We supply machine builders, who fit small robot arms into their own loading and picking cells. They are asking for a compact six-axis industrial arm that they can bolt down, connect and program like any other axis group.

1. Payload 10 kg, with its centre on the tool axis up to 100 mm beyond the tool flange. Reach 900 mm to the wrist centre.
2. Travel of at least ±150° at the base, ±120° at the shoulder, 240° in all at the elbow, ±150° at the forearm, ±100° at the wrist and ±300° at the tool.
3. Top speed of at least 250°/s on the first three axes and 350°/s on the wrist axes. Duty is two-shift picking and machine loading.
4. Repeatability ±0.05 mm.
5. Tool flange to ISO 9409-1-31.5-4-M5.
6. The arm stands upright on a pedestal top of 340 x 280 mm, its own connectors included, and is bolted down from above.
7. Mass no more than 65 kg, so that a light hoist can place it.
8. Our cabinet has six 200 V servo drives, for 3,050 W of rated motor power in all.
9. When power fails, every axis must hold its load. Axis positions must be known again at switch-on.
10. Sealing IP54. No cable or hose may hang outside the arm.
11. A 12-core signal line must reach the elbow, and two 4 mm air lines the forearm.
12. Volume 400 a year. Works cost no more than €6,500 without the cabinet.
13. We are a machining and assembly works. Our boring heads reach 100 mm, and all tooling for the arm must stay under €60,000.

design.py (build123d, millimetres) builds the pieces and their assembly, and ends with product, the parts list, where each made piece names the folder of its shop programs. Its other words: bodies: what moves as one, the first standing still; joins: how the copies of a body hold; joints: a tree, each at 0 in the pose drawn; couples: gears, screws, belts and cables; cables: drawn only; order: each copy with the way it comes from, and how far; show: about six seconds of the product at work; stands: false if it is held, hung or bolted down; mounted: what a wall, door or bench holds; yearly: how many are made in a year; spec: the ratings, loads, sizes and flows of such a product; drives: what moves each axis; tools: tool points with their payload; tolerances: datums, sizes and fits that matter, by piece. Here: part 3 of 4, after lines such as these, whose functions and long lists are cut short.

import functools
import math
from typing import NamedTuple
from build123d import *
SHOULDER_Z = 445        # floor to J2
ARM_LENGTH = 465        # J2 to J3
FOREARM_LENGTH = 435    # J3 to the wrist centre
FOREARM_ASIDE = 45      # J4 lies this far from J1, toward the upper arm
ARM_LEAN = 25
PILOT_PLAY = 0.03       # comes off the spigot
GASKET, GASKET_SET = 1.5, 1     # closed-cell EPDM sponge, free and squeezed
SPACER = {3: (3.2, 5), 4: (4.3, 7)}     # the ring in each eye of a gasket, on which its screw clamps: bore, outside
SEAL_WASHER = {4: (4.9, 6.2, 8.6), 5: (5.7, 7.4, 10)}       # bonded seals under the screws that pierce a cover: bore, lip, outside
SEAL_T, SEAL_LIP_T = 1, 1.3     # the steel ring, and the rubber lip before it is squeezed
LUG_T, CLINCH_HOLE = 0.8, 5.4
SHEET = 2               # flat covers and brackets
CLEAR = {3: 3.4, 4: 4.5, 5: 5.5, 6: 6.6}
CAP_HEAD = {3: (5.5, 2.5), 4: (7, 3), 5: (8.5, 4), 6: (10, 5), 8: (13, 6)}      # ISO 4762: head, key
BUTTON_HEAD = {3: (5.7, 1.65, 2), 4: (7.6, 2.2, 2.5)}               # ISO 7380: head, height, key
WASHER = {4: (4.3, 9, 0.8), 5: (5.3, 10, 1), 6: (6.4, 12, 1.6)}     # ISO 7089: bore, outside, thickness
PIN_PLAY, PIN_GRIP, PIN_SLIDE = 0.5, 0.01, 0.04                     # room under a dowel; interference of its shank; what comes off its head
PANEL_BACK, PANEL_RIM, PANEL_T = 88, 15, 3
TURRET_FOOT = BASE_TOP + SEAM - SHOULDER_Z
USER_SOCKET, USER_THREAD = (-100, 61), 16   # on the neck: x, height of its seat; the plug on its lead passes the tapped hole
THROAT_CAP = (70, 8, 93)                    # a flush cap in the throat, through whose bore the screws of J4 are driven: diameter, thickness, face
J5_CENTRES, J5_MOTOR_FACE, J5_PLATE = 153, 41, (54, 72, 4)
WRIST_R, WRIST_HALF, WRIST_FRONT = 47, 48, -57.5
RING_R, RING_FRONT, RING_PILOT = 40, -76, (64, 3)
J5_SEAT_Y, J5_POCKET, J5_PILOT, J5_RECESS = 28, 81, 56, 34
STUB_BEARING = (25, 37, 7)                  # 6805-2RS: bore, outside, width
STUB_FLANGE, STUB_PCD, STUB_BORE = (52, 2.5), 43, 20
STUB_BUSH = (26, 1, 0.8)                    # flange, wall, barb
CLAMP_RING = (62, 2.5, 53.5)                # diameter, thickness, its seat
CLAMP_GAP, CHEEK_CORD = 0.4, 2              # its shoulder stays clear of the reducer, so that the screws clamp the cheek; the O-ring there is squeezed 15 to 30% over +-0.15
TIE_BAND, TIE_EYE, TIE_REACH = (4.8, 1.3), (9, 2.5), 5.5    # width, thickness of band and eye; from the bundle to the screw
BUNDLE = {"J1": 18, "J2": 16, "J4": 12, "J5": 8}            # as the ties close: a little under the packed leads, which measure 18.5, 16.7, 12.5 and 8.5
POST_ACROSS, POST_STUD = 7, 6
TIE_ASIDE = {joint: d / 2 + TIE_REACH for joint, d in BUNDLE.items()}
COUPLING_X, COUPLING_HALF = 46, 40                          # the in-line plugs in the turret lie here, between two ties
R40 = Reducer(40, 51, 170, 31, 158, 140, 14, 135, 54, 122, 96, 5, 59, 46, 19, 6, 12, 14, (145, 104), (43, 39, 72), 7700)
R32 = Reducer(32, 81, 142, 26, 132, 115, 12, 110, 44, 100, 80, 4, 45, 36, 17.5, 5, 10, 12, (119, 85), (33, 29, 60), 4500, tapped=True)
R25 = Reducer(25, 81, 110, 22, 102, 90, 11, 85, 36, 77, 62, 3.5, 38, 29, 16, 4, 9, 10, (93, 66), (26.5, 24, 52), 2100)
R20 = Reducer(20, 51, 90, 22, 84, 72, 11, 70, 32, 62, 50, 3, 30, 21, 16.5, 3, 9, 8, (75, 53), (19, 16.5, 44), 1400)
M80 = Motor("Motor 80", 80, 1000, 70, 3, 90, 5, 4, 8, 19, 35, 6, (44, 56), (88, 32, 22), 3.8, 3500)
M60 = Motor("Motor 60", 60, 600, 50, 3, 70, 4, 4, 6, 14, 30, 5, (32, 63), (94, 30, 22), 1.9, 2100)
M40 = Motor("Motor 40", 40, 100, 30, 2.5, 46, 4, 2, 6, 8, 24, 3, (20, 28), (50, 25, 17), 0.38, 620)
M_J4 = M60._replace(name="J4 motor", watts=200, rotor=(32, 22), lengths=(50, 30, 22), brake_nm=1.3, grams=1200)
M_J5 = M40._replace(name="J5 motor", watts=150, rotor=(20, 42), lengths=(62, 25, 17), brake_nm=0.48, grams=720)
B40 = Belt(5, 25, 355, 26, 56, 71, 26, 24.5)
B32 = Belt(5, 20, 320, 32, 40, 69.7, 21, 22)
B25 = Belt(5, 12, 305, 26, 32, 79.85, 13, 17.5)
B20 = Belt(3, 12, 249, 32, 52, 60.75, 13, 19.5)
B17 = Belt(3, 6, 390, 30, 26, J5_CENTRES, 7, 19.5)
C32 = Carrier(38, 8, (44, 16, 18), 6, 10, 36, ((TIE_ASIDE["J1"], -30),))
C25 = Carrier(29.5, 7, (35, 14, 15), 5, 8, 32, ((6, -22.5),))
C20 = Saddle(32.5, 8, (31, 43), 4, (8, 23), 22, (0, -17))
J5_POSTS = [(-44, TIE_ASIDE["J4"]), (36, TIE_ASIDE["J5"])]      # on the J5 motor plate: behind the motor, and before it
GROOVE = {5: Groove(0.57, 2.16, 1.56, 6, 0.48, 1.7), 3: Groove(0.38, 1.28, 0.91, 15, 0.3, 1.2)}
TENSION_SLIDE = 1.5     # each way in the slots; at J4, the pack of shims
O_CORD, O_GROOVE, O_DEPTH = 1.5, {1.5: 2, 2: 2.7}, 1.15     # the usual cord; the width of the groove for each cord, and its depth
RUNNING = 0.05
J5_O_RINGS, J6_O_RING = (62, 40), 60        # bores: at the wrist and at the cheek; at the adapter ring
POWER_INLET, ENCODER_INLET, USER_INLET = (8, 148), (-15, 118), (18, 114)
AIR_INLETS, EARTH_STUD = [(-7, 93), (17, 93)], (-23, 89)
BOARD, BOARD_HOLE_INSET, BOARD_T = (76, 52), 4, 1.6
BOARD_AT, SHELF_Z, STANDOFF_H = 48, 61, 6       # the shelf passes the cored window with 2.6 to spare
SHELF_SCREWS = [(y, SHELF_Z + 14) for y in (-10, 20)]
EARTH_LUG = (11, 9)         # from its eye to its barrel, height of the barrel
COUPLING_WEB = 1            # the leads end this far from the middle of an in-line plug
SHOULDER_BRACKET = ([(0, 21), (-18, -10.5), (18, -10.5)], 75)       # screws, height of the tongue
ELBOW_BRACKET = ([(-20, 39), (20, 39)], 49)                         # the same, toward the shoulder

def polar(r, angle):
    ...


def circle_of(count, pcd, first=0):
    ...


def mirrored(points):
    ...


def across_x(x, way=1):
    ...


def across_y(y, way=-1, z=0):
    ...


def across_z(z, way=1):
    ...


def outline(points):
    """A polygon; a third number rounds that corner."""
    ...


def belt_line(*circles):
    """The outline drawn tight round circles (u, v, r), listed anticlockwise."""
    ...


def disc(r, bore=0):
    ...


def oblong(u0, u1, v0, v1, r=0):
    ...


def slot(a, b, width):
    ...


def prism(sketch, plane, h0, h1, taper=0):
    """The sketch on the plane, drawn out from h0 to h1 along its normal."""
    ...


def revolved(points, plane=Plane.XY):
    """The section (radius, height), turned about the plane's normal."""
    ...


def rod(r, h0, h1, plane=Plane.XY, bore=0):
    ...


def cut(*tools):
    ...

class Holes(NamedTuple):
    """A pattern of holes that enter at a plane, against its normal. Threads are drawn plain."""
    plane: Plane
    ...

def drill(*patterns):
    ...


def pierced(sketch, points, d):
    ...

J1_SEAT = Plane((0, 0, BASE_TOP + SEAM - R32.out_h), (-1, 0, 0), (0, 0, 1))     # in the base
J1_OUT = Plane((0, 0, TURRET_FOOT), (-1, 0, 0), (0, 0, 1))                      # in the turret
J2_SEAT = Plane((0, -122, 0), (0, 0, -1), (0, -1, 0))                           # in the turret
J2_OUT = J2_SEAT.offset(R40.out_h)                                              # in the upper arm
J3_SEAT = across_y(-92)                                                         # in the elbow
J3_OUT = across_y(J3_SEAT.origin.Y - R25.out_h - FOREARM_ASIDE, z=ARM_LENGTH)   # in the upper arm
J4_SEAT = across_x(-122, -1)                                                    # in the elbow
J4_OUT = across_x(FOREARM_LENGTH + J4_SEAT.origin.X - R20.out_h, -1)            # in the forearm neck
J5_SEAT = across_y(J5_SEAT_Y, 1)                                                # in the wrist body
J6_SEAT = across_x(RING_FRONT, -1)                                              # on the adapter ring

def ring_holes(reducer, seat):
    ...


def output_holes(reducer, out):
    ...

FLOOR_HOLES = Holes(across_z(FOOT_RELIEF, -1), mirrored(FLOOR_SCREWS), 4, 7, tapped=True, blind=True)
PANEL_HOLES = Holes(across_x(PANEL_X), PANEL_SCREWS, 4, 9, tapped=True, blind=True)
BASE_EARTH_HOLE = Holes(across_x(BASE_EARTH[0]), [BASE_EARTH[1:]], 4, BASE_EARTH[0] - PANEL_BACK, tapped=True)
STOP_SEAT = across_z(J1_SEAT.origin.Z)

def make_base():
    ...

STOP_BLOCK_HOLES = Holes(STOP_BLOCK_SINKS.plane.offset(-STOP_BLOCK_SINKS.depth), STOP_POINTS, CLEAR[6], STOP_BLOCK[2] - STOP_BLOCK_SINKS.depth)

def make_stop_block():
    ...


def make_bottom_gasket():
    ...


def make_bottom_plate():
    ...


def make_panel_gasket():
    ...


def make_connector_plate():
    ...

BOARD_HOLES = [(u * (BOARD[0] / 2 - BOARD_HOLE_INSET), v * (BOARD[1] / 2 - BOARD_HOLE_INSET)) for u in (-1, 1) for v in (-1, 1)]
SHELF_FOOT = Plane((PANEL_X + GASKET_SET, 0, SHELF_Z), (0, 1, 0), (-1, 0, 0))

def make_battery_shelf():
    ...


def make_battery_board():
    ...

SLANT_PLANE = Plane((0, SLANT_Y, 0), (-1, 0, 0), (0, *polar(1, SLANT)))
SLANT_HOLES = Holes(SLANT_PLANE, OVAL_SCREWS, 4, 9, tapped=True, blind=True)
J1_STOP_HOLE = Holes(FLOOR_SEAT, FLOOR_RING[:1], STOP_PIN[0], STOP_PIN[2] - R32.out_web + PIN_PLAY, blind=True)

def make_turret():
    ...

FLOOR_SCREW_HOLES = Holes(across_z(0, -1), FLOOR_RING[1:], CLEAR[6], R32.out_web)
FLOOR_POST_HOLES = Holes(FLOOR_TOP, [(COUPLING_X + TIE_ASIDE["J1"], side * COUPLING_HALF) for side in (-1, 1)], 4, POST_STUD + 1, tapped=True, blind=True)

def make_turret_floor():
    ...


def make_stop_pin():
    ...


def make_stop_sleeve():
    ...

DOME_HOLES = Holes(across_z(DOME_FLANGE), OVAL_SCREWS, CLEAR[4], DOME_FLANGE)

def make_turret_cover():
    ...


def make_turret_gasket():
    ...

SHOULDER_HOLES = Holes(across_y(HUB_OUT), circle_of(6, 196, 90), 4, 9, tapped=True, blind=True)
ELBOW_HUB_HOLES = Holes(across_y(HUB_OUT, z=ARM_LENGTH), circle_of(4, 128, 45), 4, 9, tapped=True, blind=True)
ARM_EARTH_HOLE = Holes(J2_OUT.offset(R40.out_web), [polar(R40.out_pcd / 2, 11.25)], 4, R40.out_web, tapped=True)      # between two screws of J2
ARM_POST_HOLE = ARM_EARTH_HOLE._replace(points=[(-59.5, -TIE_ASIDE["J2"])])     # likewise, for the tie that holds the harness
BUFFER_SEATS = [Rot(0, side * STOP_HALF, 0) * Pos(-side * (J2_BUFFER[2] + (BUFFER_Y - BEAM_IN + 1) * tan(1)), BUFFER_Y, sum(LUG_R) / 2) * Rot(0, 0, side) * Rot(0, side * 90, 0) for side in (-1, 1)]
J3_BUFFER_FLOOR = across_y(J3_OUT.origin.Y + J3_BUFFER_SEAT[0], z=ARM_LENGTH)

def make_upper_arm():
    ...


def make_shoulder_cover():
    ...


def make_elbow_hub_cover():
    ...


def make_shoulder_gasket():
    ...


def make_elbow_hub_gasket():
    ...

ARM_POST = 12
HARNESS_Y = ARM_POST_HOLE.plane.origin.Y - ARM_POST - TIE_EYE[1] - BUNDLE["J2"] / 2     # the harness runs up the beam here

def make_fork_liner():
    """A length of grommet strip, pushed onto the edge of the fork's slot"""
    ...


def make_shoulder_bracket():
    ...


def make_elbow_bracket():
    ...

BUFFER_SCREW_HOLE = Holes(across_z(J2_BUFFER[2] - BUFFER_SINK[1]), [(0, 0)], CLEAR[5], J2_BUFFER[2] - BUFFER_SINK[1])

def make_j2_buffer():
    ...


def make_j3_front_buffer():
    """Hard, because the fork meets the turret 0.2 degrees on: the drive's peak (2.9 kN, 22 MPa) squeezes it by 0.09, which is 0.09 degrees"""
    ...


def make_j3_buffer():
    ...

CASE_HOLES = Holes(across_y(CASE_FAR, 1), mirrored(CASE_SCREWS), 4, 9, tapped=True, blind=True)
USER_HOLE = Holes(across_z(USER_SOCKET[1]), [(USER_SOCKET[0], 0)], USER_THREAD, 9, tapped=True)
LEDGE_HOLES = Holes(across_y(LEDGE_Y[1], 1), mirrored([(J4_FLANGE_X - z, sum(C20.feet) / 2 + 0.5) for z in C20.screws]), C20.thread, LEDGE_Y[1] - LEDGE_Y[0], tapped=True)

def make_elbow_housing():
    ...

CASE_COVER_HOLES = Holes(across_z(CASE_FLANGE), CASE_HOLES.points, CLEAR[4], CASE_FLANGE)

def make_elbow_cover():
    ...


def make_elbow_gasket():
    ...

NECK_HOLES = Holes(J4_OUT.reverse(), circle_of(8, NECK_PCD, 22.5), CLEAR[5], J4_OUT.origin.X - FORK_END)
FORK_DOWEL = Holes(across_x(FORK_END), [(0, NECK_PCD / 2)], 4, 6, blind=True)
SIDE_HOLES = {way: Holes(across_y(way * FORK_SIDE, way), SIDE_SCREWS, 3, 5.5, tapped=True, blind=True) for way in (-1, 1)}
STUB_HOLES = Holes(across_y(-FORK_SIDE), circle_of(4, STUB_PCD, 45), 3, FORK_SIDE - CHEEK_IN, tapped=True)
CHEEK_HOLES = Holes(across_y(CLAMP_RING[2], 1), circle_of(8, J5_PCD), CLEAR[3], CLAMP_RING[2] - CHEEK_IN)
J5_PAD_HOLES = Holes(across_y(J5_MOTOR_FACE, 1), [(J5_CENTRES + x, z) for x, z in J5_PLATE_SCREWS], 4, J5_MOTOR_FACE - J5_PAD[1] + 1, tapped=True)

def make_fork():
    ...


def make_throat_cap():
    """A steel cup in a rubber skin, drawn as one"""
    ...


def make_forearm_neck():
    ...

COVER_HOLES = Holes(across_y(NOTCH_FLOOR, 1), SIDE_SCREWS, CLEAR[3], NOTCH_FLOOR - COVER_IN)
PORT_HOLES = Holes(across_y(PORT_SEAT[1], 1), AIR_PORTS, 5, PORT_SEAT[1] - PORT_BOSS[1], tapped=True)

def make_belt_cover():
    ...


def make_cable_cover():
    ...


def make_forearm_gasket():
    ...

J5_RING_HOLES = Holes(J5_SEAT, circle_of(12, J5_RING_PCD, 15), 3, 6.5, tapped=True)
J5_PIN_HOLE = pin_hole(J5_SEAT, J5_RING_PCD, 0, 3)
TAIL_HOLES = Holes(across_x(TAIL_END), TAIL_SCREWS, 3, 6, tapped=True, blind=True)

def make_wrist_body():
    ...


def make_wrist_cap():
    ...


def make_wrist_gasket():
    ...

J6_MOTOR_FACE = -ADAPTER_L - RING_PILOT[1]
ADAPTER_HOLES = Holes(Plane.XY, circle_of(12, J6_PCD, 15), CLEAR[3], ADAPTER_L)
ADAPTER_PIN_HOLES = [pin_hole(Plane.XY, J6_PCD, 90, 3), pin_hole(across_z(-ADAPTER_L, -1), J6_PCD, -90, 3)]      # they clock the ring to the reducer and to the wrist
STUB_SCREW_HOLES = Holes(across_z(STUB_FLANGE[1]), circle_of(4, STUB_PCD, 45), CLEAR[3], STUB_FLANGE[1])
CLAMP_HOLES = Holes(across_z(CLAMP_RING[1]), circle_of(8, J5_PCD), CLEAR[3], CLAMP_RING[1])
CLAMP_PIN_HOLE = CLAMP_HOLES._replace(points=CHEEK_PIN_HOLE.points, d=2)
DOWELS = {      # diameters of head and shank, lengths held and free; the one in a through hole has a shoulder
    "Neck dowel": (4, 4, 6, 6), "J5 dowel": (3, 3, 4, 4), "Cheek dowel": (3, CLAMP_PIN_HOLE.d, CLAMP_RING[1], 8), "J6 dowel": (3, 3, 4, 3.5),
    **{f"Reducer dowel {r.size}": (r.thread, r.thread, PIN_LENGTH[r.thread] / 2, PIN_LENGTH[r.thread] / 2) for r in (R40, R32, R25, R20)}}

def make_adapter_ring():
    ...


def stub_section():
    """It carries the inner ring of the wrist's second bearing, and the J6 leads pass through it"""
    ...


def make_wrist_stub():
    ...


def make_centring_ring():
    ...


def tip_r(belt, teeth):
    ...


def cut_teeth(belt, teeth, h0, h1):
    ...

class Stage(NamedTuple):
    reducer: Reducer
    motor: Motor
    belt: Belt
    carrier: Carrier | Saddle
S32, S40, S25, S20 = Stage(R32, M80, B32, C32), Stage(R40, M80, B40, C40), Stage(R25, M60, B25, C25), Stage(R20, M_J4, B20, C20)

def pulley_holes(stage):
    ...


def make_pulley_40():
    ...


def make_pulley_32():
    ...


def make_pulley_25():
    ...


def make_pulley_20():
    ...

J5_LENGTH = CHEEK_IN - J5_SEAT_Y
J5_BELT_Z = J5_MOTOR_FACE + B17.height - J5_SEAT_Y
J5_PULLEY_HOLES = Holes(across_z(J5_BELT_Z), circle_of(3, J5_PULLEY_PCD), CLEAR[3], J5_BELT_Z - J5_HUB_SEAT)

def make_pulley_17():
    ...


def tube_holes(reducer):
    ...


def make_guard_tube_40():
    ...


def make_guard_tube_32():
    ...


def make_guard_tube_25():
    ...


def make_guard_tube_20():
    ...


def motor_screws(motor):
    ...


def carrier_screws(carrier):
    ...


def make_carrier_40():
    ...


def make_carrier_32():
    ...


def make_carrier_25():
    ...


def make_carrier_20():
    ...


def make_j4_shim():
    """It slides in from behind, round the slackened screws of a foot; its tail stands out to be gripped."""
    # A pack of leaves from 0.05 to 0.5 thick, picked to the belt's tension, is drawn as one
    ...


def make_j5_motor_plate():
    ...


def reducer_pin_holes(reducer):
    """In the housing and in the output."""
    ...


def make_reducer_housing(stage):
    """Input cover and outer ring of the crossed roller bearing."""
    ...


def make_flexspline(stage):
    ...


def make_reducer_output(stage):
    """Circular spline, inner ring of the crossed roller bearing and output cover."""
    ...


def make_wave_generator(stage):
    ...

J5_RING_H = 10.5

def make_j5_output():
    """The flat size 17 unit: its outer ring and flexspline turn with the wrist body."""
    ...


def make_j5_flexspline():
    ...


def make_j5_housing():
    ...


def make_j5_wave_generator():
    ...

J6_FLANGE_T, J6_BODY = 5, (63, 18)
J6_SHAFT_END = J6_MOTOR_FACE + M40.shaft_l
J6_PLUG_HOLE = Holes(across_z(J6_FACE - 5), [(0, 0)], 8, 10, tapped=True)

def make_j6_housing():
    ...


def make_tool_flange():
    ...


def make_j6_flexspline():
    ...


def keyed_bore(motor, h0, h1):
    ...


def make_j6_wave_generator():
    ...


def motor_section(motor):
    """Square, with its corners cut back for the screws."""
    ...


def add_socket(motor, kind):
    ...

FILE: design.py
@functools.cache
def make_stator(motor):
    half, (d, length), end = motor.frame / 2, motor.rotor, -motor.lengths[0]
    with BuildPart() as stator:
        add(prism(oblong(-half, half, -half, half, motor.frame / 12), Plane.XY, 0, -motor.flange_t))
        add(prism(motor_section(motor), Plane.XY, -motor.flange_t, end))
        add(rod((motor.pilot_d - PILOT_PLAY) / 2, 0, motor.pilot_h))
        cut(rod(motor.shaft_d / 2 + 1 + RUNNING, end, motor.pilot_h))
        cut(rod(d / 2 + 0.4, (end - length) / 2 - RUNNING, (end + length) / 2 + RUNNING))
        drill(Holes(Plane.XY, motor_screws(motor), CLEAR[motor.thread], motor.flange_t))
    return stator.part


def shaft_end_hole(motor):
    return Holes(across_z(motor.shaft_l), [(0, 0)], 3, 7, tapped=True)


@functools.cache
def make_rotor(motor):
    (d, length), (stator, brake, encoder), r = motor.rotor, motor.lengths, motor.shaft_d / 2
    with BuildPart() as rotor:
        add(revolved([(0, motor.shaft_l), (r - 0.5, motor.shaft_l), (r, motor.shaft_l - 0.5), (r, motor.pilot_h), (r + 1, motor.pilot_h),
                      (r + 1, (length - stator) / 2), (d / 2, (length - stator) / 2), (d / 2, -(length + stator) / 2), (r + 1, -(length + stator) / 2),
                      (r + 1, -stator - brake / 2 + 2), (d / 2 + 4, -stator - brake / 2 + 2), (d / 2 + 4, -stator - brake / 2 - 1), (r, -stator - brake / 2 - 1),     # brake disc
                      (r, -stator - brake - 4), (d / 2, -stator - brake - 4), (d / 2, -stator - brake - 6), (0, -stator - brake - 6)]))                                # code disc
        add(prism(oblong(0, r + motor.key * 0.4, -motor.key / 2, motor.key / 2), Plane.XY, motor.pilot_h + 4, motor.shaft_l - 2))       # its key
        drill(shaft_end_hole(motor))
    return rotor.part


@functools.cache
def make_brake(motor):
    stator, brake, _ = motor.lengths
    with BuildPart() as part:
        add(prism(motor_section(motor), Plane.XY, -stator, -stator - brake))
        add_socket(motor, "power")
        cut(rod(motor.shaft_d / 2 + 2, -stator - brake, -stator), rod(motor.rotor[0] / 2 + 5, -stator - brake / 2 - 1.3, -stator - brake / 2 + 2.3))
    return part.part


@functools.cache
def make_encoder(motor):
    start, end, half = -sum(motor.lengths[:2]), -sum(motor.lengths), motor.frame / 2
    with BuildPart() as part:
        add(revolved([(0, start), (half - 1, start), (half - 1, end, 3), (0, end)]))
        add(prism(oblong(-half, 0, -7, 7), Plane.XY, start, end + 2))
        add_socket(motor, "encoder")
        cut(rod(motor.rotor[0] / 2 + 2, start - 8, start))
    return part.part


def set_screw_hole(motor, belt, face_to_belt):
    """Over the hub, square to the key."""
    hub, d = motor.shaft_d / 2 + (5 if motor.frame == 40 else 8), 3 if motor.frame == 40 else 4
    z = face_to_belt - belt.face / 2 - 4
    return Holes(Plane((0, hub, z), (1, 0, 0), (0, 1, 0)), [(0, 0)], d, hub - motor.shaft_d / 2 + 1, tapped=True)


@functools.cache
def make_motor_pulley(motor, belt):
    """Flanged, with a keyway and a set screw; its origin is the middle of the belt."""
    tip, half, hole = tip_r(belt, belt.motor_teeth), belt.face / 2, set_screw_hole(motor, belt, 0)
    with BuildPart() as pulley:
        add(rod(tip, -half, half))
        cut_teeth(belt, belt.motor_teeth, -half, half)
        add([rod(tip + 2.3, half, half + 1), rod(tip + 2.3, -half - 1, -half), rod(hole.plane.origin.Y, -half - 7, -half - 1)])
        cut(*keyed_bore(motor, -half - 7, half + 1))
        drill(hole)
    return pulley.part


@functools.cache
def make_belt(belt):
    """It lies round the reducer's axis and the motor's, which is on +x."""
    def loop(grow):
        return belt_line((0, 0, tip_r(belt, belt.teeth) + grow), (belt.centres, 0, tip_r(belt, belt.motor_teeth) + grow))
    with BuildPart() as band:
        extrude(loop(GROOVE[belt.pitch].back), belt.width / 2, both=True)
        extrude(loop(0), belt.width / 2, both=True, mode=Mode.SUBTRACT)
    return band.part


# ================================================================ bought: small parts
def add_key_socket(across, top, depth):
    cut(prism(outline(circle_of(6, across / math.cos(math.radians(30)))), Plane.XY, top, top - depth))


def shank(d, length):
    return [(0, -length), (0.38 * d, -length), (d / 2, 0.12 * d - length), (d / 2, 0)]


@functools.cache
def make_cap_screw(d, length):      # ISO 4762
    head, key = CAP_HEAD[d]
    with BuildPart() as screw:
        add(revolved([*shank(d, length), (head / 2, 0), (head / 2, 0.9 * d), (0.45 * head, d), (0, d)]))
        add_key_socket(key, d, 0.55 * d)
    return screw.part


@functools.cache
def make_button_screw(d, length):   # ISO 7380
    head, height, key = BUTTON_HEAD[d]
    with BuildPart() as screw:
        add(revolved([*shank(d, length), (head / 2, 0), (head / 2, 0.15 * height), (0.45 * head, 0.45 * height), (0.24 * head, height), (0, height)]))
        add_key_socket(key, height, 0.6 * height)
    return screw.part


@functools.cache
def make_set_screw(d, length):      # ISO 4026
    with BuildPart() as screw:
        add(revolved([*shank(d, length), (0, 0)]))
        add_key_socket(d / 2, 0, 0.39 * length)
    return screw.part


@functools.cache
def make_dowel(d, shank_d, held, free):
    """Its round shank is pressed in below z = 0. Its head is a diamond with the lands on y: it clocks, and leaves 0.1 each way along x, toward the pilot."""
    r, head = (shank_d + PIN_GRIP) / 2, (d - PIN_SLIDE) / 2
    diamond = outline(mirrored([(-0.38 * d, 0), (-0.02 * d, 0.6 * d), (0.02 * d, 0.6 * d), (0.38 * d, 0)]))
    with BuildPart() as dowel:
        add(revolved([(0, -held), (0.8 * r, -held), (r, 0.2 * r - held), (r, 0), (head, 0), (head, free - 0.1 * d), (0.4 * d, free), (0, free)]))
        cut(prism(disc(d) - diamond, Plane.XY, 0, free))
    return dowel.part


@functools.cache
def make_nut(d, across, height):
    with BuildPart() as nut:
        extrude(outline(circle_of(6, across / math.cos(math.radians(30)))), height)
        cut(rod(d / 2, 0, height))
    return nut.part


@functools.cache
def make_o_ring(bore, cord=O_CORD):
    with BuildPart() as ring:
        Torus((bore + cord) / 2, cord / 2)
    return ring.part


@functools.cache
def make_grommet(hole, plate, bore):
    """Slit along its length; it sits in a plate from z = 0 to z = plate."""
    r, lip = hole / 2, 1.5
    return revolved([(bore / 2, -lip), (r + 1, -lip), (r + 1, 0), (r, 0), (r, plate), (r + 1, plate), (r + 1, plate + lip), (bore / 2, plate + lip)])


@functools.cache
def make_post(length):
    """A hexagon spacer with an M4 stud; it stands on z = 0."""
    with BuildPart() as post:
        extrude(outline(circle_of(6, POST_ACROSS / math.cos(math.radians(30)))), length)
        add(revolved([*shank(4, POST_STUD), (0, 0)]))
        drill(post_hole(length))
    return post.part


def post_hole(length):
    return Holes(across_z(length), [(0, 0)], 4, 8, tapped=True)


@functools.cache
def make_tie(joint):
    """Its eye lies on z = 0, and the bundle runs along y beside it."""
    (width, band), (eye, t), r, aside = TIE_BAND, TIE_EYE, BUNDLE[joint] / 2, TIE_ASIDE[joint]
    with BuildPart() as tie:
        extrude(pierced(slot((0, 0), (aside, 0), eye), [(0, 0)], CLEAR[4]), t)
        add(Pos(aside, 0, t + r) * rod(r + band, -width / 2, width / 2, across_y(0)))
        cut(Pos(aside, 0, t + r) * rod(r, -eye, eye, across_y(0)))
    return tie.part


def make_motor_tie():
    """It is pulled tight round the J6 motor, and holds both leads on the flat ahead of the sockets."""
    (width, band), half, leads = TIE_BAND, M40.frame / 2, BUNDLE["J5"] / 2
    with BuildSketch() as inside:
        add(motor_section(M40))
        add(outline(mirrored([(-6.9, half), (-half - leads, leads)])))
    return prism(offset(inside.sketch, band) - inside.sketch, Plane.XY, -width / 2, width / 2)


def make_stub_bush():
    """It keeps the J6 leads off the steel of the stub: its flange bears on z = 0, and four fingers catch behind the journal."""
    flange, wall, barb = STUB_BUSH
    r, bore, catch = STUB_BORE / 2 - RUNNING, STUB_BORE / 2 - wall, stub_section()[0][-1][1] - STUB_FLANGE[1] - 0.1
    with BuildPart() as bush:
        add(revolved([(bore, catch - 3), (r - 0.3, catch - 3), (r + barb, catch), (r, catch), (r, 0), (flange / 2, 0), (flange / 2, wall), (bore, wall, 0.8)]))
        cut(*[Rot(0, 0, angle) * prism(oblong(-flange, flange, -1.5, 1.5), Plane.XY, -5, catch - 3) for angle in (45, 135)])
    return bush.part


@functools.cache
def make_ring(bore, outside, thickness):
    return rod(outside / 2, 0, thickness, bore=bore / 2)


def make_seal_washer(d):
    return make_ring(*SEAL_WASHER[d][1:], SEAL_T)


def make_seal_lip(d):
    bore, lip, _ = SEAL_WASHER[d]
    return rod(lip / 2, (SEAL_T - SEAL_LIP_T) / 2, (SEAL_T + SEAL_LIP_T) / 2, bore=bore / 2)


def make_clinch_nut():      # M4; its body stands on z = 0
    return revolved([(2, -0.9), (CLINCH_HOLE / 2, -0.9), (CLINCH_HOLE / 2, 0), (3.95, 0), (3.95, 2), (2, 2)])


def make_earth_lug(d):
    """An angled ring terminal."""
    reach, height = EARTH_LUG
    with BuildPart() as lug:
        extrude(pierced(belt_line((0, 0, d), (reach, 0, 2.2)), [(0, 0)], d + 0.3), LUG_T)
        add(Pos(reach, 0) * rod(2, LUG_T, height))
    return lug.part


@functools.cache
def make_coupling(outside, length, bore, passage=0):
    """An in-line plug or air union, with a lead in each end."""
    # The plug's two mated halves are drawn as one, and the union without its collets and seals
    r, half = outside / 2, length / 2
    return revolved(mirrored([(passage / 2, COUPLING_WEB), (bore / 2, COUPLING_WEB), (bore / 2, half), (r - 1.5, half), (r, half - 4), (r, 0.5), (r - 1, 0.5)]))


def make_bearing_ring(outer):       # balls and seals are left out
    bore, outside, width = STUB_BEARING
    return rod(outside / 2, 0, width, bore=14.45) if outer else rod(14.4, 0, width, bore=bore / 2)


@functools.cache
def make_inlet(thread, flange, length):
    """A round panel connector: its flange bears on z = 0, and its tail goes through the plate."""
    r = flange / 2
    return revolved([(0, -14), (thread / 2, -14), (thread / 2, 0), (r, 0), (r, 3), (r - 2, 3), (r - 2, length - 9), (r, length - 9), (r, length - 1), (r - 1, length),
                     (r - 3, length), (r - 3, length - 7), (0, length - 7)])


def make_user_socket():
    r, tail = USER_THREAD / 2, -USER_HOLE.depth
    return revolved([(0, tail), (r, tail), (r, 0), (r + 1.5, 0), (r + 1.5, 3), (6, 3), (6, 13), (5.5, 14), (4.2, 14), (4.2, 6), (0, 6)])


def make_air_elbow():
    """M5 stud along -z; the tube goes in from +x."""
    with BuildPart() as elbow:
        add([rod(2.5, -4, 0), rod(4.5, 0, 9), rod(4, 0, 12, Plane((0, 0, 5), (0, 1, 0), (1, 0, 0)))])
        cut(rod(1, -4, 6), rod(2, 0, 12, Plane((0, 0, 5), (0, 1, 0), (1, 0, 0))))
    return elbow.part


# ================================================================ where everything stands
BASE = Location()
TURRET = Pos(0, 0, SHOULDER_Z)
ARM = TURRET * Rot(0, ARM_LEAN, 0)
ELBOW = ARM * Pos(0, -FOREARM_ASIDE, ARM_LENGTH)
WRIST = ELBOW * Pos(-FOREARM_LENGTH, 0, 0)
TURNED_OVER = Rot(180, 0, 0)


class Drive(NamedTuple):
    """A joint with a hollow reducer and a belt. seat: the reducer's; out: the same, turned with the link that it drives."""
    name: str
    stage: Stage
    seat: Location
    out: Location
    fixed: str
    driven: str
    sockets: float      # where the motor's sockets point; 0 is toward the reducer

    @property
    def carrier(self):
        return self.seat * Pos(0, 0, -self.stage.reducer.cover_h - self.stage.carrier.height)

    @property
    def motor(self):
        return self.carrier * Pos(self.stage.belt.centres, 0, 0) * Rot(0, 0, self.sockets)

    @property
    def pulley(self):
        return self.motor * Pos(0, 0, self.stage.belt.height)

    @property
    def belt(self):
        return self.carrier * Pos(0, 0, self.stage.belt.height)

J1 = Drive("J1", S32, BASE * J1_SEAT.location, TURRET * J1_OUT.offset(-R32.out_h).location, "base", "turret", 0)
J2 = Drive("J2", S40, TURRET * J2_SEAT.location, ARM * J2_OUT.offset(-R40.out_h).location, "turret", "upper arm", 90)
J3 = Drive("J3", S25, ELBOW * J3_SEAT.location, ARM * J3_OUT.offset(-R25.out_h).location, "elbow", "upper arm", 0)
J4 = Drive("J4", S20, ELBOW * J4_SEAT.location, WRIST * J4_OUT.offset(-R20.out_h).location, "elbow", "forearm", 180)
BIG, HOLLOW = (J1, J2), (J1, J2, J3, J4)
J5 = WRIST * J5_SEAT.location
J5_MOTOR = J5 * Pos(J5_CENTRES, 0, J5_MOTOR_FACE - J5_SEAT_Y) * Rot(0, 0, 180)
J5_PULLEY = J5_MOTOR * Pos(0, 0, B17.height)
J6 = WRIST * J6_SEAT.location
J6_MOTOR = J6 * Pos(0, 0, J6_MOTOR_FACE)
MOTORS = [*[(d.motor, d.stage.motor) for d in HOLLOW], (J5_MOTOR, M_J5), (J6_MOTOR, M40)]


def on(place, holes, lift=0):
    return [place * seat for seat in holes.seats(lift)]


def under(plane):
    """A cover lies on its gasket, and the gasket is squeezed evenly between the two faces."""
    return plane.offset((GASKET_SET - GASKET) / 2).location


def over(plane):
    return plane.offset(GASKET_SET).location


def ring_screws(d):
    r = d.stage.reducer
    if r.tapped:
        return [place * TURNED_OVER for place in on(d.seat, ring_holes(r, Plane.XY), -r.seat_web)]
    return on(d.seat, ring_holes(r, Plane.XY), r.ring_h)


def dowel_seat(holes):
    """The mouth of a dowel's hole, with x pointing away from the pilot."""
    (u, v), = holes.points
    return holes.seats()[0] * Rot(0, 0, math.degrees(math.atan2(v, u)))


def reducer_dowels(d):
    """One is pressed into the housing. The other is pressed into the driven link and slides into the output, so that no press bears on the crossed rollers."""
    r = d.stage.reducer
    dowel, (in_housing, in_output) = make_dowel(*DOWELS[f"Reducer dowel {r.size}"]), reducer_pin_holes(r)
    return [d.seat * dowel_seat(in_housing) * dowel, d.out * dowel_seat(in_output) * TURNED_OVER * dowel]


def output_screws(d):
    return on(d.out, output_holes(d.stage.reducer, across_z(d.stage.reducer.out_h)))


def flange_screws(place, motor):
    return [place * Pos(u, v, -motor.flange_t) * TURNED_OVER for u, v in motor_screws(motor)]


def drive_motor_screws(d):
    return flange_screws(d.motor, d.stage.motor)


def rail_washers(d):
    c = d.stage.carrier
    return [d.carrier * Pos(u, v, c.height - c.foot) * TURNED_OVER for u, v in carrier_screws(c)]


def rail_screws(d):
    return lifted(rail_washers(d), WASHER[d.stage.carrier.thread][2])


def washers(d, *groups):
    return [place * make_ring(*WASHER[d]) for group in groups for place in group]


def set_screw(place, motor, belt, length):
    hole = set_screw_hole(motor, belt, 0)
    return place * hole.seats(length + 1 - hole.depth)[0]


def seat_ring(d):
    return d.seat * Pos(0, 0, O_DEPTH / 2)


def output_ring(d):
    return d.out * Pos(0, 0, d.stage.reducer.out_h - O_DEPTH / 2)


def at_points(place, points, z=0):
    return [place * Pos(u, v, z) for u, v in points]


PANEL = over(PANEL_HOLES.plane)
SHELF = SHELF_FOOT.location
BOARD_PLACE = Pos(BOARD_AT, 0, SHELF_Z + STANDOFF_H)
SHOULDER_COVER = ARM * over(SHOULDER_HOLES.plane)
ELBOW_HUB_COVER = ARM * over(ELBOW_HUB_HOLES.plane)
SHOULDER_BRACKET_PLACE = SHOULDER_COVER * Rot(0, 180, 0)
ELBOW_BRACKET_PLACE = ELBOW_HUB_COVER * TURNED_OVER
LINERS = [place * across_y(knee).location for place, (_, knee) in ((SHOULDER_BRACKET_PLACE, SHOULDER_BRACKET), (ELBOW_BRACKET_PLACE, ELBOW_BRACKET))]
BUFFERS = [ARM * seat for seat in BUFFER_SEATS]
BUFFER_WASHERS = [place * BUFFER_SCREW_HOLE.seats()[0] for place in BUFFERS]
J3_BUFFERS = ARM * J3_BUFFER_FLOOR.location
FLOOR = TURRET * Pos(0, 0, TURRET_FOOT)
STOP_BLOCK_PLACE = BASE * STOP_SEAT.location
J1_STOP = TURRET * J1_STOP_HOLE.seats(R32.out_web)[0] * TURNED_OVER
J4_WASHERS = on(ELBOW, LEDGE_HOLES, TENSION_SLIDE + C20.foot[0])
J4_SHIMS = [ELBOW * seat for seat in LEDGE_HOLES.seats()[::3]]
J5_PLATE_WASHERS = on(WRIST, J5_PAD_HOLES, J5_PLATE[2])
CABLE_COVER = WRIST * TURNED_OVER
STUB = WRIST * STUB_HOLES.plane.location
CLAMP = WRIST * CHEEK_HOLES.plane.location
STUB_BEARING_PLACE = WRIST * across_y(-WRIST_HALF, 1).location
AIR_ELBOWS = [CABLE_COVER * seat * TURNED_OVER for seat in PORT_HOLES.seats(-PORT_HOLES.depth)]
INLETS = {"Power connector": (32, 40, 26, [POWER_INLET]), "Encoder connector": (20, 26, 25, [ENCODER_INLET]),
          "User connector": (12, 16, 16, [USER_INLET]), "Air bulkhead": (12, 15, 14, AIR_INLETS)}     # thread, flange, length, places
NUT_H = 4
BRACKET_SCREW_PLACES = [*at_points(SHOULDER_COVER, SHOULDER_BRACKET[0]), *at_points(ELBOW_HUB_COVER, [(u, -v) for u, v in ELBOW_BRACKET[0]])]
SHELF_SCREW_PLACES = at_points(PANEL, SHELF_SCREWS)
STUD_LUG = PANEL * Pos(*EARTH_STUD) * Rot(0, 0, 90) * TURNED_OVER
BASE_LUG = BASE_EARTH_HOLE.seats(LUG_T)[0] * Rot(0, 0, -90) * TURNED_OVER
ARM_LUG = ARM * ARM_EARTH_HOLE.seats()[0] * Rot(0, 0, 191.25)
GASKETS = {     # the place and the screw holes of each; the M4 ones come first
    "Bottom": (BASE, FLOOR_HOLES), "Panel": (BASE, PANEL_HOLES), "Turret": (TURRET, SLANT_HOLES), "Shoulder": (ARM, SHOULDER_HOLES), "Elbow hub": (ARM, ELBOW_HUB_HOLES),
    "Elbow": (ELBOW, CASE_HOLES), "Belt side": (WRIST, SIDE_HOLES[1]), "Cable side": (WRIST, SIDE_HOLES[-1]), "Wrist": (WRIST, TAIL_HOLES)}


def spacers(d):
    return [seat * make_ring(*SPACER[d], GASKET_SET) for place, holes in GASKETS.values() if holes.d == d for seat in on(place, holes)]


def lifted(places, z):
    return [place * Pos(0, 0, z) for place in places]


class Tie(NamedTuple):
    """A harness tie on its post. foot: where the post stands; turn: from the foot's x toward the bundle."""
    body: str
    joint: str
    post: int
    foot: Location
    turn: float

    @property
    def eye(self):
        return self.foot * Pos(0, 0, self.post) * Rot(0, 0, self.turn)

    def middle(self, frame):
        """Of the bundle, in the axes of a link."""
        return (frame.inverse() * self.eye * Pos(TIE_ASIDE[self.joint], 0, TIE_EYE[1] + BUNDLE[self.joint] / 2)).position


# The harness is held on both sides of each joint, ahead of every plug, and twists freely between
# Joint   From                     To                        Free length   Twist from mid-travel
# J1      tie in the base          first tie in the turret   370           460 degrees a metre
# J2      second tie there         tie in the shoulder hub   510           275
# J3      that tie                 grommet of J3             500           270
# J4      tie in the elbow         rear tie in the forearm   280           610
# J5      front tie there          tie on the J6 motor       330           350, most of it as a coil that winds and unwinds
# Over these lengths it is no jacketed cable: the leads are loose, fine-stranded robot wire and PU tube in a greased sleeve, laid untwisted at mid-travel with 2% of slack.
# Each group of wires is drawn as one lead, and the sleeve and the slack are left out
TIES = [Tie("base", "J1", 50, J1.carrier * Pos(*C32.posts[0]) * TURNED_OVER, 180), *[Tie("turret", "J1", 25, foot, 180) for foot in on(FLOOR, FLOOR_POST_HOLES)],
        Tie("upper arm", "J2", ARM_POST, ARM * ARM_POST_HOLE.seats()[0], 90), Tie("elbow", "J4", 45, J3.carrier * Pos(*C25.posts[0]) * TURNED_OVER, 90),
        Tie("forearm", "J4", 35, J5_MOTOR * Pos(*J5_POSTS[0]) * TURNED_OVER, 90), Tie("forearm", "J5", 80, J5_MOTOR * Pos(*J5_POSTS[1]) * TURNED_OVER, 90)]
MOTOR_TIE_X = -15.5
MOTOR_TIE = J6 * Pos(0, 0, RING_FRONT - MOTOR_TIE_X)


def posts(length):
    return [tie.foot * make_post(length) for tie in TIES if tie.post == length]


def ties(joint):
    return [tie.eye * make_tie(joint) for tie in TIES if tie.joint == joint]


def run(body, place, *corners):
    return [(body, (place * Pos(x, y, z)).position, spread) for x, y, z, spread in corners]


# The harness's middle line, from the base to the forearm. The last number spreads its leads where their in-line plugs lie, and draws them together in a tie.
LANE, SPREAD, TIGHT = 4.5, 2.6, 0.75
BASE_RUN, TURRET_RUN, ELBOW_RUN, FORK_RUN = TIES[0].middle(BASE).Z, TIES[1].middle(TURRET).Z, tuple(TIES[4].middle(ELBOW))[1:], TIES[5].middle(WRIST).Y
TO_PLUGS = [*run("base", BASE, (48, 66, 138, 1), (0, 75, 146, 1), (0, 75, BASE_RUN, TIGHT), (0, 0, BASE_RUN, TIGHT)),
            *run("turret", TURRET, (0, 0, -132, 1), (-5, -62, -140, 1), (COUPLING_X, -68, TURRET_RUN, TIGHT), (COUPLING_X, -35, TURRET_RUN, TIGHT), (COUPLING_X, -19, TURRET_RUN, SPREAD))]
TO_J2_MOTOR = [*TO_PLUGS, *run("turret", TURRET, (COUPLING_X, 19, TURRET_RUN, SPREAD), (COUPLING_X, 35, TURRET_RUN, TIGHT), (COUPLING_X, 70, TURRET_RUN, TIGHT))]
TO_SHOULDER = [*TO_J2_MOTOR, *run("turret", TURRET, (64, 46, -90, 1), (58, 12, 0, 1), (0, 12, 0, 1)), *run("upper arm", ARM, (0, HARNESS_Y, 0, TIGHT))]
TO_ELBOW = [*TO_SHOULDER, *run("upper arm", ARM, (0, HARNESS_Y, ARM_LENGTH, TIGHT)), *run("elbow", ELBOW, (0, -26, 0, TIGHT))]
TO_ELBOW_PLUGS = [*TO_ELBOW, *run("elbow", ELBOW, (-53, -28, 15, 1), (-72, -21, -11, 1), (-69, -2, -30, 1.3), (-51, *ELBOW_RUN, SPREAD))]
TRUNK = [*TO_ELBOW_PLUGS, *run("elbow", ELBOW, (-15, *ELBOW_RUN, SPREAD), (0, *ELBOW_RUN, TIGHT), (28, *ELBOW_RUN, TIGHT), (28, 0, 4, TIGHT), (-60, 0, 0, 1)),
         *run("forearm", WRIST, (250, 0, 0, 1), (215, FORK_RUN, 0, TIGHT), (186, FORK_RUN, 0, TIGHT))]
OUTER = LANE * math.sqrt(3)
LANES = {       # radius and angle of each lead in the bundle: power, then encoder
    "J2": [(0, 0), (OUTER, 210)], "J3": [(OUTER, 30), (OUTER, 90)], "J4": [(OUTER, 270), (OUTER, 330)],
    "J5": [(LANE, 0), (LANE, 60)], "J6": [(LANE, 120), (LANE, 180)], "air": [(LANE, 240), (LANE, 300)], "user": [(OUTER, 150)], "earth": [(OUTER + 0.5, 0)]}


def in_lane(part, r, angle):
    """The corners of the first part of the trunk, for a lead that keeps its place in the bundle."""
    ways = [(b[1] - a[1]).normalized() for a, b in zip(TRUNK, TRUNK[1:])]
    aside, corners = Plane((0, 0, 0), Vector(0, 0, 1).cross(ways[0]), ways[0]).from_local_coords(polar(r, angle)), []
    for k, (body, middle, spread) in enumerate(part):
        before, after = ways[max(k - 1, 0)], ways[min(k, len(ways) - 1)]
        mitre = (before + after).normalized()
        corners.append((body, middle + (aside - before * (aside.dot(mitre) / before.dot(mitre))) * spread))
        aside -= mitre * 2 * aside.dot(mitre)
    return corners


def couplings(part, *leads):
    """The harness parts in the turret and in the elbow, so that each belt that runs round it can be changed."""
    ends = [[p for _, p in in_lane(TRUNK[:len(part) + 1], *lane)[-2:]] for lead in leads for lane in LANES[lead]]
    return [Plane((a + b) / 2, z_dir=b - a).location for a, b in ends]


USER_PLUG = (-32, 42, 43)       # the socket's own lead ends here, over the J4 motor and within reach of the cover's side
INLINE_PLUGS = couplings(TO_PLUGS, "J3", "J4", "J5", "J6", "user") + couplings(TO_ELBOW_PLUGS, "J5", "J6") + [ELBOW * Plane(USER_PLUG, z_dir=(1, 0, 0)).location]
AIR_UNIONS = couplings(TO_PLUGS, "air") + couplings(TO_ELBOW_PLUGS, "air")


def inlets(name):
    *sizes, points = INLETS[name]
    return [place * make_inlet(*sizes) for place in at_points(PANEL, points, PANEL_T)]


def inlet_nuts(name):
    thread, *_, points = INLETS[name]
    return [place * make_nut(thread, thread + (4 if thread > 12 else 3), NUT_H) for place in at_points(PANEL, points, -NUT_H)]


# Every screw is set with medium thread lock, which also seals the threads that go through a wall.
# Those that turn, or clamp thin sheet or plastic, are bought with it as a patch, and are named so.
# The screws of reducers, motors, the turret floor, the stop block and the neck are class 12.9; those of covers and plates are stainless A2.
# Those in the slots of the carriers stand on hardened washers, and are tightened as class 8.8: 180 MPa on the aluminium, and 7 kN of grip at J2 against a belt pull of 0.5.
SCREWS = {      # name: standard, thread, length
    "Ring screw 40": ("ISO4762", 6, 45), "Ring screw 32": ("ISO4762", 5, 20), "Ring screw 25": ("ISO4762", 4, 30), "Ring screw 20": ("ISO4762", 3, 30),
    "Output screw 40": ("ISO4762", 6, 25), "Output screw 32": ("ISO4762", 5, 20), "Output screw 25": ("ISO4762", 4, 16), "Output screw 20": ("ISO4762", 3, 16),
    "Motor screw 80": ("ISO4762", 5, 16), "Motor screw 60": ("ISO4762", 4, 12), "Motor screw 40": ("ISO4762", 4, 12), "J5 motor screw": ("ISO4762", 4, 10),
    "Carrier screw 40": ("ISO4762", 6, 20), "Carrier screw 32": ("ISO4762", 6, 20), "Carrier screw 25": ("ISO4762", 5, 16), "Carrier screw 20": ("ISO4762", 4, 20),
    "Floor screw": ("ISO4762", 6, 25), "Stop block screw": ("ISO4762", 6, 16), "Buffer screw, thread lock": ("ISO4762", 5, 16), "Tie screw, thread lock": ("ISO7380", 4, 8),
    "Pulley screw, thread lock": ("ISO4762", 3, 12), "Tube screw, thread lock": ("ISO4762", 3, 8), "Neck screw": ("ISO4762", 5, 45),
    "J5 ring screw": ("ISO4762", 3, 16), "J5 cheek screw": ("ISO4762", 3, 12), "J5 pulley screw, thread lock": ("ISO4762", 3, 20), "J5 plate screw": ("ISO4762", 4, 12),
    "Stub screw": ("ISO4762", 3, 8), "J6 ring screw": ("ISO4762", 3, 30), "Shaft end screw, thread lock": ("ISO4762", 3, 8),
    "Earth stud": ("ISO4762", 5, 12), "Earth screw": ("ISO7380", 4, 8),
    "Turret cover screw": ("ISO4762", 4, 12), "Elbow cover screw": ("ISO4762", 4, 12), "Forearm cover screw": ("ISO4762", 3, 8),
    "Bottom screw, thread lock": ("ISO7380", 4, 8), "Panel screw": ("ISO7380", 4, 10), "Hub cover screw, thread lock": ("ISO7380", 4, 10), "Bracket screw, thread lock": ("ISO7380", 4, 8),
    "Shelf screw": ("ISO7380", 4, 10), "Cap screw": ("ISO7380", 3, 8), "Board screw": ("ISO7380", 3, 8),
    "Set screw M4, thread lock": ("ISO4026", 4, 8), "Set screw M3, thread lock": ("ISO4026", 3, 5), "Grease plug": ("ISO4026", 8, 8),
}


def screws(name, *groups):
    standard, d, length = SCREWS[name]
    screw = {"ISO4762": make_cap_screw, "ISO7380": make_button_screw, "ISO4026": make_set_screw}[standard](d, length)
    return [place * screw for group in groups for place in group]


if __name__ == "__main__":
    forearm_gasket, j2_buffer, fork_liner, j4_shim = make_forearm_gasket(), make_j2_buffer(), make_fork_liner(), make_j4_shim()
    air_elbow, clinch_nut, earth_lug = make_air_elbow(), make_clinch_nut(), make_earth_lug(4)
    seal_lip, sealed = make_seal_lip(4), lifted(SHELF_SCREW_PLACES, PANEL_T) + lifted(BRACKET_SCREW_PLACES, SHEET)
    standoff = rod(2.1, 0, STANDOFF_H + SHEET, bore=1.5)
    assembly = Compound(children=[
        # the base
        BASE * make_base(),  # Base-1
        STOP_BLOCK_PLACE * make_stop_block(),  # J1 stop block-1
        *screws("Stop block screw", on(STOP_BLOCK_PLACE, STOP_BLOCK_HOLES)),  # Stop block screw
        under(FLOOR_HOLES.plane) * make_bottom_gasket(),  # Bottom gasket-1
        over(FLOOR_HOLES.plane) * make_bottom_plate(),  # Bottom plate-1
        *screws("Bottom screw, thread lock", on(BASE, FLOOR_HOLES, GASKET_SET + SHEET)),  # Bottom screw, thread lock
        under(PANEL_HOLES.plane) * make_panel_gasket(),  # Panel gasket-1
        PANEL * make_connector_plate(),  # Connector plate-1
        *screws("Panel screw", on(BASE, PANEL_HOLES, GASKET_SET + PANEL_T)),  # Panel screw
        *inlets("Power connector"),  # Power connector
        *inlet_nuts("Power connector"),  # Power connector nut
        *inlets("Encoder connector"),  # Encoder connector
        *inlet_nuts("Encoder connector"),  # Encoder connector nut
        *inlets("User connector"),  # User connector
        *inlet_nuts("User connector"),  # User connector nut
        *inlets("Air bulkhead"),  # Air bulkhead
        *inlet_nuts("Air bulkhead"),  # Air bulkhead nut
        PANEL * Pos(*EARTH_STUD, PANEL_T) * make_seal_washer(5),  # Sealing washer M5-1
        PANEL * Pos(*EARTH_STUD, PANEL_T) * make_seal_lip(5),  # Sealing lip M5-1
        *screws("Earth stud", at_points(PANEL, [EARTH_STUD], PANEL_T + SEAL_T)),  # Earth stud
        STUD_LUG * make_earth_lug(5),  # Earth lug M5-1
        STUD_LUG * Pos(0, 0, LUG_T) * make_nut(5, 8, 4.7),  # Earth nut-1
        SHELF * make_battery_shelf(),  # Battery shelf-1
        *screws("Shelf screw", lifted(SHELF_SCREW_PLACES, PANEL_T + SEAL_T)),  # Shelf screw
        *[place * standoff for place in at_points(BOARD_PLACE, BOARD_HOLES, -STANDOFF_H - SHEET)],  # Standoff
        BOARD_PLACE * make_battery_board(),  # Battery board-1
        *screws("Board screw", at_points(BOARD_PLACE, BOARD_HOLES, BOARD_T)),  # Board screw
        # the turret
        TURRET * make_turret(),  # Turret-1
        FLOOR * make_turret_floor(),  # Turret floor-1
        *screws("Floor screw", on(FLOOR, FLOOR_SCREW_HOLES)),  # Floor screw
        J1_STOP * make_stop_pin(),  # J1 stop pin-1
        J1_STOP * make_stop_sleeve(),  # J1 stop buffer-1
        TURRET * under(SLANT_PLANE) * make_turret_gasket(),  # Turret gasket-1
        TURRET * over(SLANT_PLANE) * make_turret_cover(),  # Turret cover-1
        *screws("Turret cover screw", on(TURRET * over(SLANT_PLANE), DOME_HOLES)),  # Turret cover screw
        # the upper arm
        ARM * make_upper_arm(),  # Upper arm-1
        *[place * j2_buffer for place in BUFFERS],  # J2 stop buffer
        *screws("Buffer screw, thread lock", lifted(BUFFER_WASHERS, WASHER[5][2])),  # Buffer screw, thread lock
        J3_BUFFERS * make_j3_front_buffer(),  # J3 front buffer-1
        J3_BUFFERS * make_j3_buffer(),  # J3 stop buffer-1
        ARM * under(SHOULDER_HOLES.plane) * make_shoulder_gasket(),  # Shoulder gasket-1
        SHOULDER_COVER * make_shoulder_cover(),  # Shoulder cover-1
        SHOULDER_BRACKET_PLACE * make_shoulder_bracket(),  # Shoulder harness bracket-1
        ARM * under(ELBOW_HUB_HOLES.plane) * make_elbow_hub_gasket(),  # Elbow hub gasket-1
        ELBOW_HUB_COVER * make_elbow_hub_cover(),  # Elbow hub cover-1
        ELBOW_BRACKET_PLACE * make_elbow_bracket(),  # Elbow harness bracket-1
        *[place * fork_liner for place in LINERS],  # Fork liner
        *screws("Bracket screw, thread lock", lifted(BRACKET_SCREW_PLACES, SHEET + SEAL_T)),  # Bracket screw, thread lock
        *screws("Hub cover screw, thread lock", on(ARM, SHOULDER_HOLES, GASKET_SET + SHEET), on(ARM, ELBOW_HUB_HOLES, GASKET_SET + SHEET)),  # Hub cover screw, thread lock
        # the elbow
        ELBOW * make_elbow_housing(),  # Elbow housing-1
        ELBOW * USER_HOLE.seats()[0] * make_user_socket(),  # User socket-1
        ELBOW * under(CASE_HOLES.plane) * make_elbow_gasket(),  # Elbow gasket-1
        ELBOW * over(CASE_HOLES.plane) * make_elbow_cover(),  # Elbow cover-1
        *screws("Elbow cover screw", on(ELBOW * over(CASE_HOLES.plane), CASE_COVER_HOLES)),  # Elbow cover screw
        # the forearm
        WRIST * make_forearm_neck(),  # Forearm neck-1
        WRIST * make_fork(),  # Forearm fork-1
        WRIST * dowel_seat(FORK_DOWEL) * make_dowel(*DOWELS["Neck dowel"]),  # Neck dowel-1
        *screws("Neck screw", on(WRIST, NECK_HOLES)),  # Neck screw
        WRIST * across_x(THROAT_CAP[2]).location * make_throat_cap(),  # Throat cap-1
        *[WRIST * under(SIDE_HOLES[way].plane) * forearm_gasket for way in (1, -1)],  # Forearm gasket
        WRIST * make_belt_cover(),  # Belt cover-1
        CABLE_COVER * make_cable_cover(),  # Cable cover-1
        *screws("Forearm cover screw", on(WRIST, COVER_HOLES), on(CABLE_COVER, COVER_HOLES)),  # Forearm cover screw
        *[place * air_elbow for place in AIR_ELBOWS],  # Air elbow
        # the wrist
        WRIST * make_wrist_body(),  # Wrist body-1
        WRIST * under(TAIL_HOLES.plane) * make_wrist_gasket(),  # Wrist gasket-1
        WRIST * over(TAIL_HOLES.plane) * make_wrist_cap(),  # Wrist cap-1
        *screws("Cap screw", on(WRIST, TAIL_HOLES, GASKET_SET + SHEET)),  # Cap screw
        STUB_BEARING_PLACE * make_bearing_ring(True),  # Wrist bearing outer ring-1
        STUB_BEARING_PLACE * make_bearing_ring(False),  # Wrist bearing inner ring-1
        STUB * make_wrist_stub(),  # Wrist stub-1
        STUB * Pos(0, 0, STUB_FLANGE[1]) * make_stub_bush(),  # Stub bush-1
        *screws("Stub screw", on(STUB, STUB_SCREW_HOLES)),  # Stub screw
        # J1: size 32
        J1.seat * make_reducer_housing(S32),  # Reducer 32 housing-1
        J1.seat * make_flexspline(S32),  # Reducer 32 flexspline-1
        J1.out * make_reducer_output(S32),  # Reducer 32 output-1
        J1.seat * make_wave_generator(S32),  # Reducer 32 wave generator-1
        *reducer_dowels(J1),  # Reducer dowel 32
        seat_ring(J1) * make_o_ring(R32.o_rings[0]),  # Seat O-ring 32-1
        output_ring(J1) * make_o_ring(R32.o_rings[1]),  # Output O-ring 32-1
        *screws("Ring screw 32", ring_screws(J1)),  # Ring screw 32
        *screws("Output screw 32", output_screws(J1)),  # Output screw 32
        J1.seat * make_pulley_32(),  # Pulley 32-1
        J1.out * make_guard_tube_32(),  # Guard tube 32-1
        J1.carrier * make_carrier_32(),  # Carrier 32-1
        *screws("Carrier screw 32", rail_screws(J1)),  # Carrier screw 32
        J1.belt * make_belt(B32),  # Belt 32-1
        J1.pulley * make_motor_pulley(M80, B32),  # Motor pulley 80-1
        # J2: size 40
        J2.seat * make_reducer_housing(S40),  # Reducer 40 housing-1
        J2.seat * make_flexspline(S40),  # Reducer 40 flexspline-1
        J2.out * make_reducer_output(S40),  # Reducer 40 output-1
        J2.seat * make_wave_generator(S40),  # Reducer 40 wave generator-1
        *reducer_dowels(J2),  # Reducer dowel 40
        seat_ring(J2) * make_o_ring(R40.o_rings[0]),  # Seat O-ring 40-1
        output_ring(J2) * make_o_ring(R40.o_rings[1]),  # Output O-ring 40-1
        *screws("Ring screw 40", ring_screws(J2)),  # Ring screw 40
        *screws("Output screw 40", output_screws(J2)),  # Output screw 40
        J2.seat * make_pulley_40(),  # Pulley 40-1
        J2.out * make_guard_tube_40(),  # Guard tube 40-1
        J2.carrier * make_carrier_40(),  # Carrier 40-1
        *screws("Carrier screw 40", rail_screws(J2)),  # Carrier screw 40
        J2.belt * make_belt(B40),  # Belt 40-1
        J2.pulley * make_motor_pulley(M80, B40),  # J2 motor pulley-1
        # the 1 kW motors of both
        *[d.motor * make_stator(M80) for d in BIG],  # Motor 80 stator
        *[d.motor * make_rotor(M80) for d in BIG],  # Motor 80 rotor
        *[d.motor * make_brake(M80) for d in BIG],  # Motor 80 brake
        *[d.motor * make_encoder(M80) for d in BIG],  # Motor 80 encoder
        *screws("Motor screw 80", *map(drive_motor_screws, BIG)),  # Motor screw 80
        # J3: size 25, 600 W
        J3.seat * make_reducer_housing(S25),  # Reducer 25 housing-1
        J3.seat * make_flexspline(S25),  # Reducer 25 flexspline-1
        J3.out * make_reducer_output(S25),  # Reducer 25 output-1
        J3.seat * make_wave_generator(S25),  # Reducer 25 wave generator-1
        *reducer_dowels(J3),  # Reducer dowel 25
        seat_ring(J3) * make_o_ring(R25.o_rings[0]),  # Seat O-ring 25-1
        output_ring(J3) * make_o_ring(R25.o_rings[1]),  # Output O-ring 25-1
        *screws("Ring screw 25", ring_screws(J3)),  # Ring screw 25
        *screws("Output screw 25", output_screws(J3)),  # Output screw 25
        J3.seat * make_pulley_25(),  # Pulley 25-1
        J3.out * make_guard_tube_25(),  # Guard tube 25-1
        J3.carrier * make_carrier_25(),  # Carrier 25-1
        *screws("Carrier screw 25", rail_screws(J3)),  # Carrier screw 25
        J3.belt * make_belt(B25),  # Belt 25-1
        J3.motor * make_stator(M60),  # Motor 60 stator-1
        J3.motor * make_rotor(M60),  # Motor 60 rotor-1
        J3.motor * make_brake(M60),  # Motor 60 brake-1
        J3.motor * make_encoder(M60),  # Motor 60 encoder-1
        J3.pulley * make_motor_pulley(M60, B25),  # Motor pulley 60-1
        # J4: size 20, 200 W
        J4.seat * make_reducer_housing(S20),  # Reducer 20 housing-1
        J4.seat * make_flexspline(S20),  # Reducer 20 flexspline-1
        J4.out * make_reducer_output(S20),  # Reducer 20 output-1
        J4.seat * make_wave_generator(S20),  # Reducer 20 wave generator-1
        *reducer_dowels(J4),  # Reducer dowel 20
        seat_ring(J4) * make_o_ring(R20.o_rings[0]),  # Seat O-ring 20-1
        output_ring(J4) * make_o_ring(R20.o_rings[1]),  # Output O-ring 20-1
        *screws("Ring screw 20", ring_screws(J4)),  # Ring screw 20
        *screws("Output screw 20", output_screws(J4)),  # Output screw 20
        J4.seat * make_pulley_20(),  # Pulley 20-1
        J4.out * make_guard_tube_20(),  # Guard tube 20-1
        J4.carrier * make_carrier_20(),  # Carrier 20-1
        *[place * j4_shim for place in J4_SHIMS],  # J4 shim
        *screws("Carrier screw 20", lifted(J4_WASHERS, WASHER[C20.thread][2])),  # Carrier screw 20
        J4.belt * make_belt(B20),  # Belt 20-1
        J4.motor * make_stator(M_J4),  # J4 motor stator-1
        J4.motor * make_rotor(M_J4),  # J4 motor rotor-1
        J4.motor * make_brake(M_J4),  # J4 motor brake-1
        J4.motor * make_encoder(M_J4),  # J4 motor encoder-1
        J4.pulley * make_motor_pulley(M_J4, B20),  # J4 motor pulley-1
        # J5: flat size 17, 150 W
        J5 * make_j5_housing(),  # J5 reducer housing-1
        J5 * make_j5_flexspline(),  # J5 reducer flexspline-1
        J5 * make_j5_output(),  # J5 reducer output-1
        J5 * make_j5_wave_generator(),  # J5 reducer wave generator-1
        WRIST * dowel_seat(J5_PIN_HOLE) * TURNED_OVER * make_dowel(*DOWELS["J5 dowel"]),  # J5 dowel-1
        J5 * Pos(0, 0, O_DEPTH / 2) * make_o_ring(J5_O_RINGS[0]),  # J5 seat O-ring-1
        J5 * Pos(0, 0, J5_LENGTH + (CLAMP_GAP - O_DEPTH) / 2) * make_o_ring(J5_O_RINGS[1], CHEEK_CORD),  # J5 cheek O-ring-1
        *screws("J5 ring screw", on(WRIST, J5_RING_HOLES, J5_RING_H)),  # J5 ring screw
        CLAMP * make_centring_ring(),  # Centring ring-1

        CLAMP * dowel_seat(CLAMP_PIN_HOLE) * Pos(0, 0, -CLAMP_RING[1]) * TURNED_OVER * make_dowel(*DOWELS["Cheek dowel"]),  # Cheek dowel-1
        *screws("J5 cheek screw", on(CLAMP, CLAMP_HOLES)),  # J5 cheek screw
        J5 * make_pulley_17(),  # Pulley 17-1
        *screws("J5 pulley screw, thread lock", on(J5, J5_PULLEY_HOLES)),  # J5 pulley screw, thread lock
        J5_MOTOR * make_j5_motor_plate(),  # J5 motor plate-1
        *screws("J5 plate screw", lifted(J5_PLATE_WASHERS, WASHER[4][2])),  # J5 plate screw
        J5_MOTOR * make_stator(M_J5),  # J5 motor stator-1
        J5_MOTOR * make_rotor(M_J5),  # J5 motor rotor-1
        J5_MOTOR * make_brake(M_J5),  # J5 motor brake-1
        J5_MOTOR * make_encoder(M_J5),  # J5 motor encoder-1
        *screws("J5 motor screw", flange_screws(J5_MOTOR, M_J5)),  # J5 motor screw
        J5_PULLEY * make_motor_pulley(M_J5, B17),  # J5 motor pulley-1
        J5 * Pos(0, 0, J5_BELT_Z) * make_belt(B17),  # Belt 17-1
        # J6: size 17, on the shaft of a 100 W motor
        J6 * make_adapter_ring(),  # Adapter ring-1
        *[J6 * dowel_seat(holes) * make_dowel(*DOWELS["J6 dowel"]) for holes in ADAPTER_PIN_HOLES],  # J6 dowel
        J6 * make_j6_housing(),  # J6 reducer housing-1
        J6 * make_j6_flexspline(),  # J6 reducer flexspline-1
        J6 * make_tool_flange(),  # Tool flange-1
        J6 * make_j6_wave_generator(),  # J6 reducer wave generator-1
        J6 * Pos(0, 0, O_DEPTH / 2) * make_o_ring(J6_O_RING),  # J6 seat O-ring-1
        *screws("J6 ring screw", on(J6, ADAPTER_HOLES, J6_FLANGE_T)),  # J6 ring screw
        *screws("Shaft end screw, thread lock", [J6 * Pos(0, 0, J6_SHAFT_END + 2.5)]),  # Shaft end screw, thread lock
        *screws("Grease plug", on(J6, J6_PLUG_HOLE, -1)),  # Grease plug
        J6_MOTOR * make_stator(M40),  # Motor 40 stator-1
        J6_MOTOR * make_rotor(M40),  # Motor 40 rotor-1
        J6_MOTOR * make_brake(M40),  # Motor 40 brake-1
        J6_MOTOR * make_encoder(M40),  # Motor 40 encoder-1
        *screws("Motor screw 40", flange_screws(J6_MOTOR, M40)),  # Motor screw 40
        # shared by the joints, from the base out
        *screws("Pulley screw, thread lock", *[on(d.seat, pulley_holes(d.stage)) for d in HOLLOW]),  # Pulley screw, thread lock
        *screws("Tube screw, thread lock", *[on(d.out, tube_holes(d.stage.reducer)) for d in HOLLOW]),  # Tube screw, thread lock
        *screws("Motor screw 60", drive_motor_screws(J3), drive_motor_screws(J4)),  # Motor screw 60
        *washers(6, rail_washers(J1), rail_washers(J2)),  # Washer M6
        *washers(5, rail_washers(J3), BUFFER_WASHERS),  # Washer M5
        *washers(4, J4_WASHERS, J5_PLATE_WASHERS),  # Washer M4
        *screws("Set screw M4, thread lock", [set_screw(d.pulley, d.stage.motor, d.stage.belt, 8) for d in HOLLOW]),  # Set screw M4, thread lock
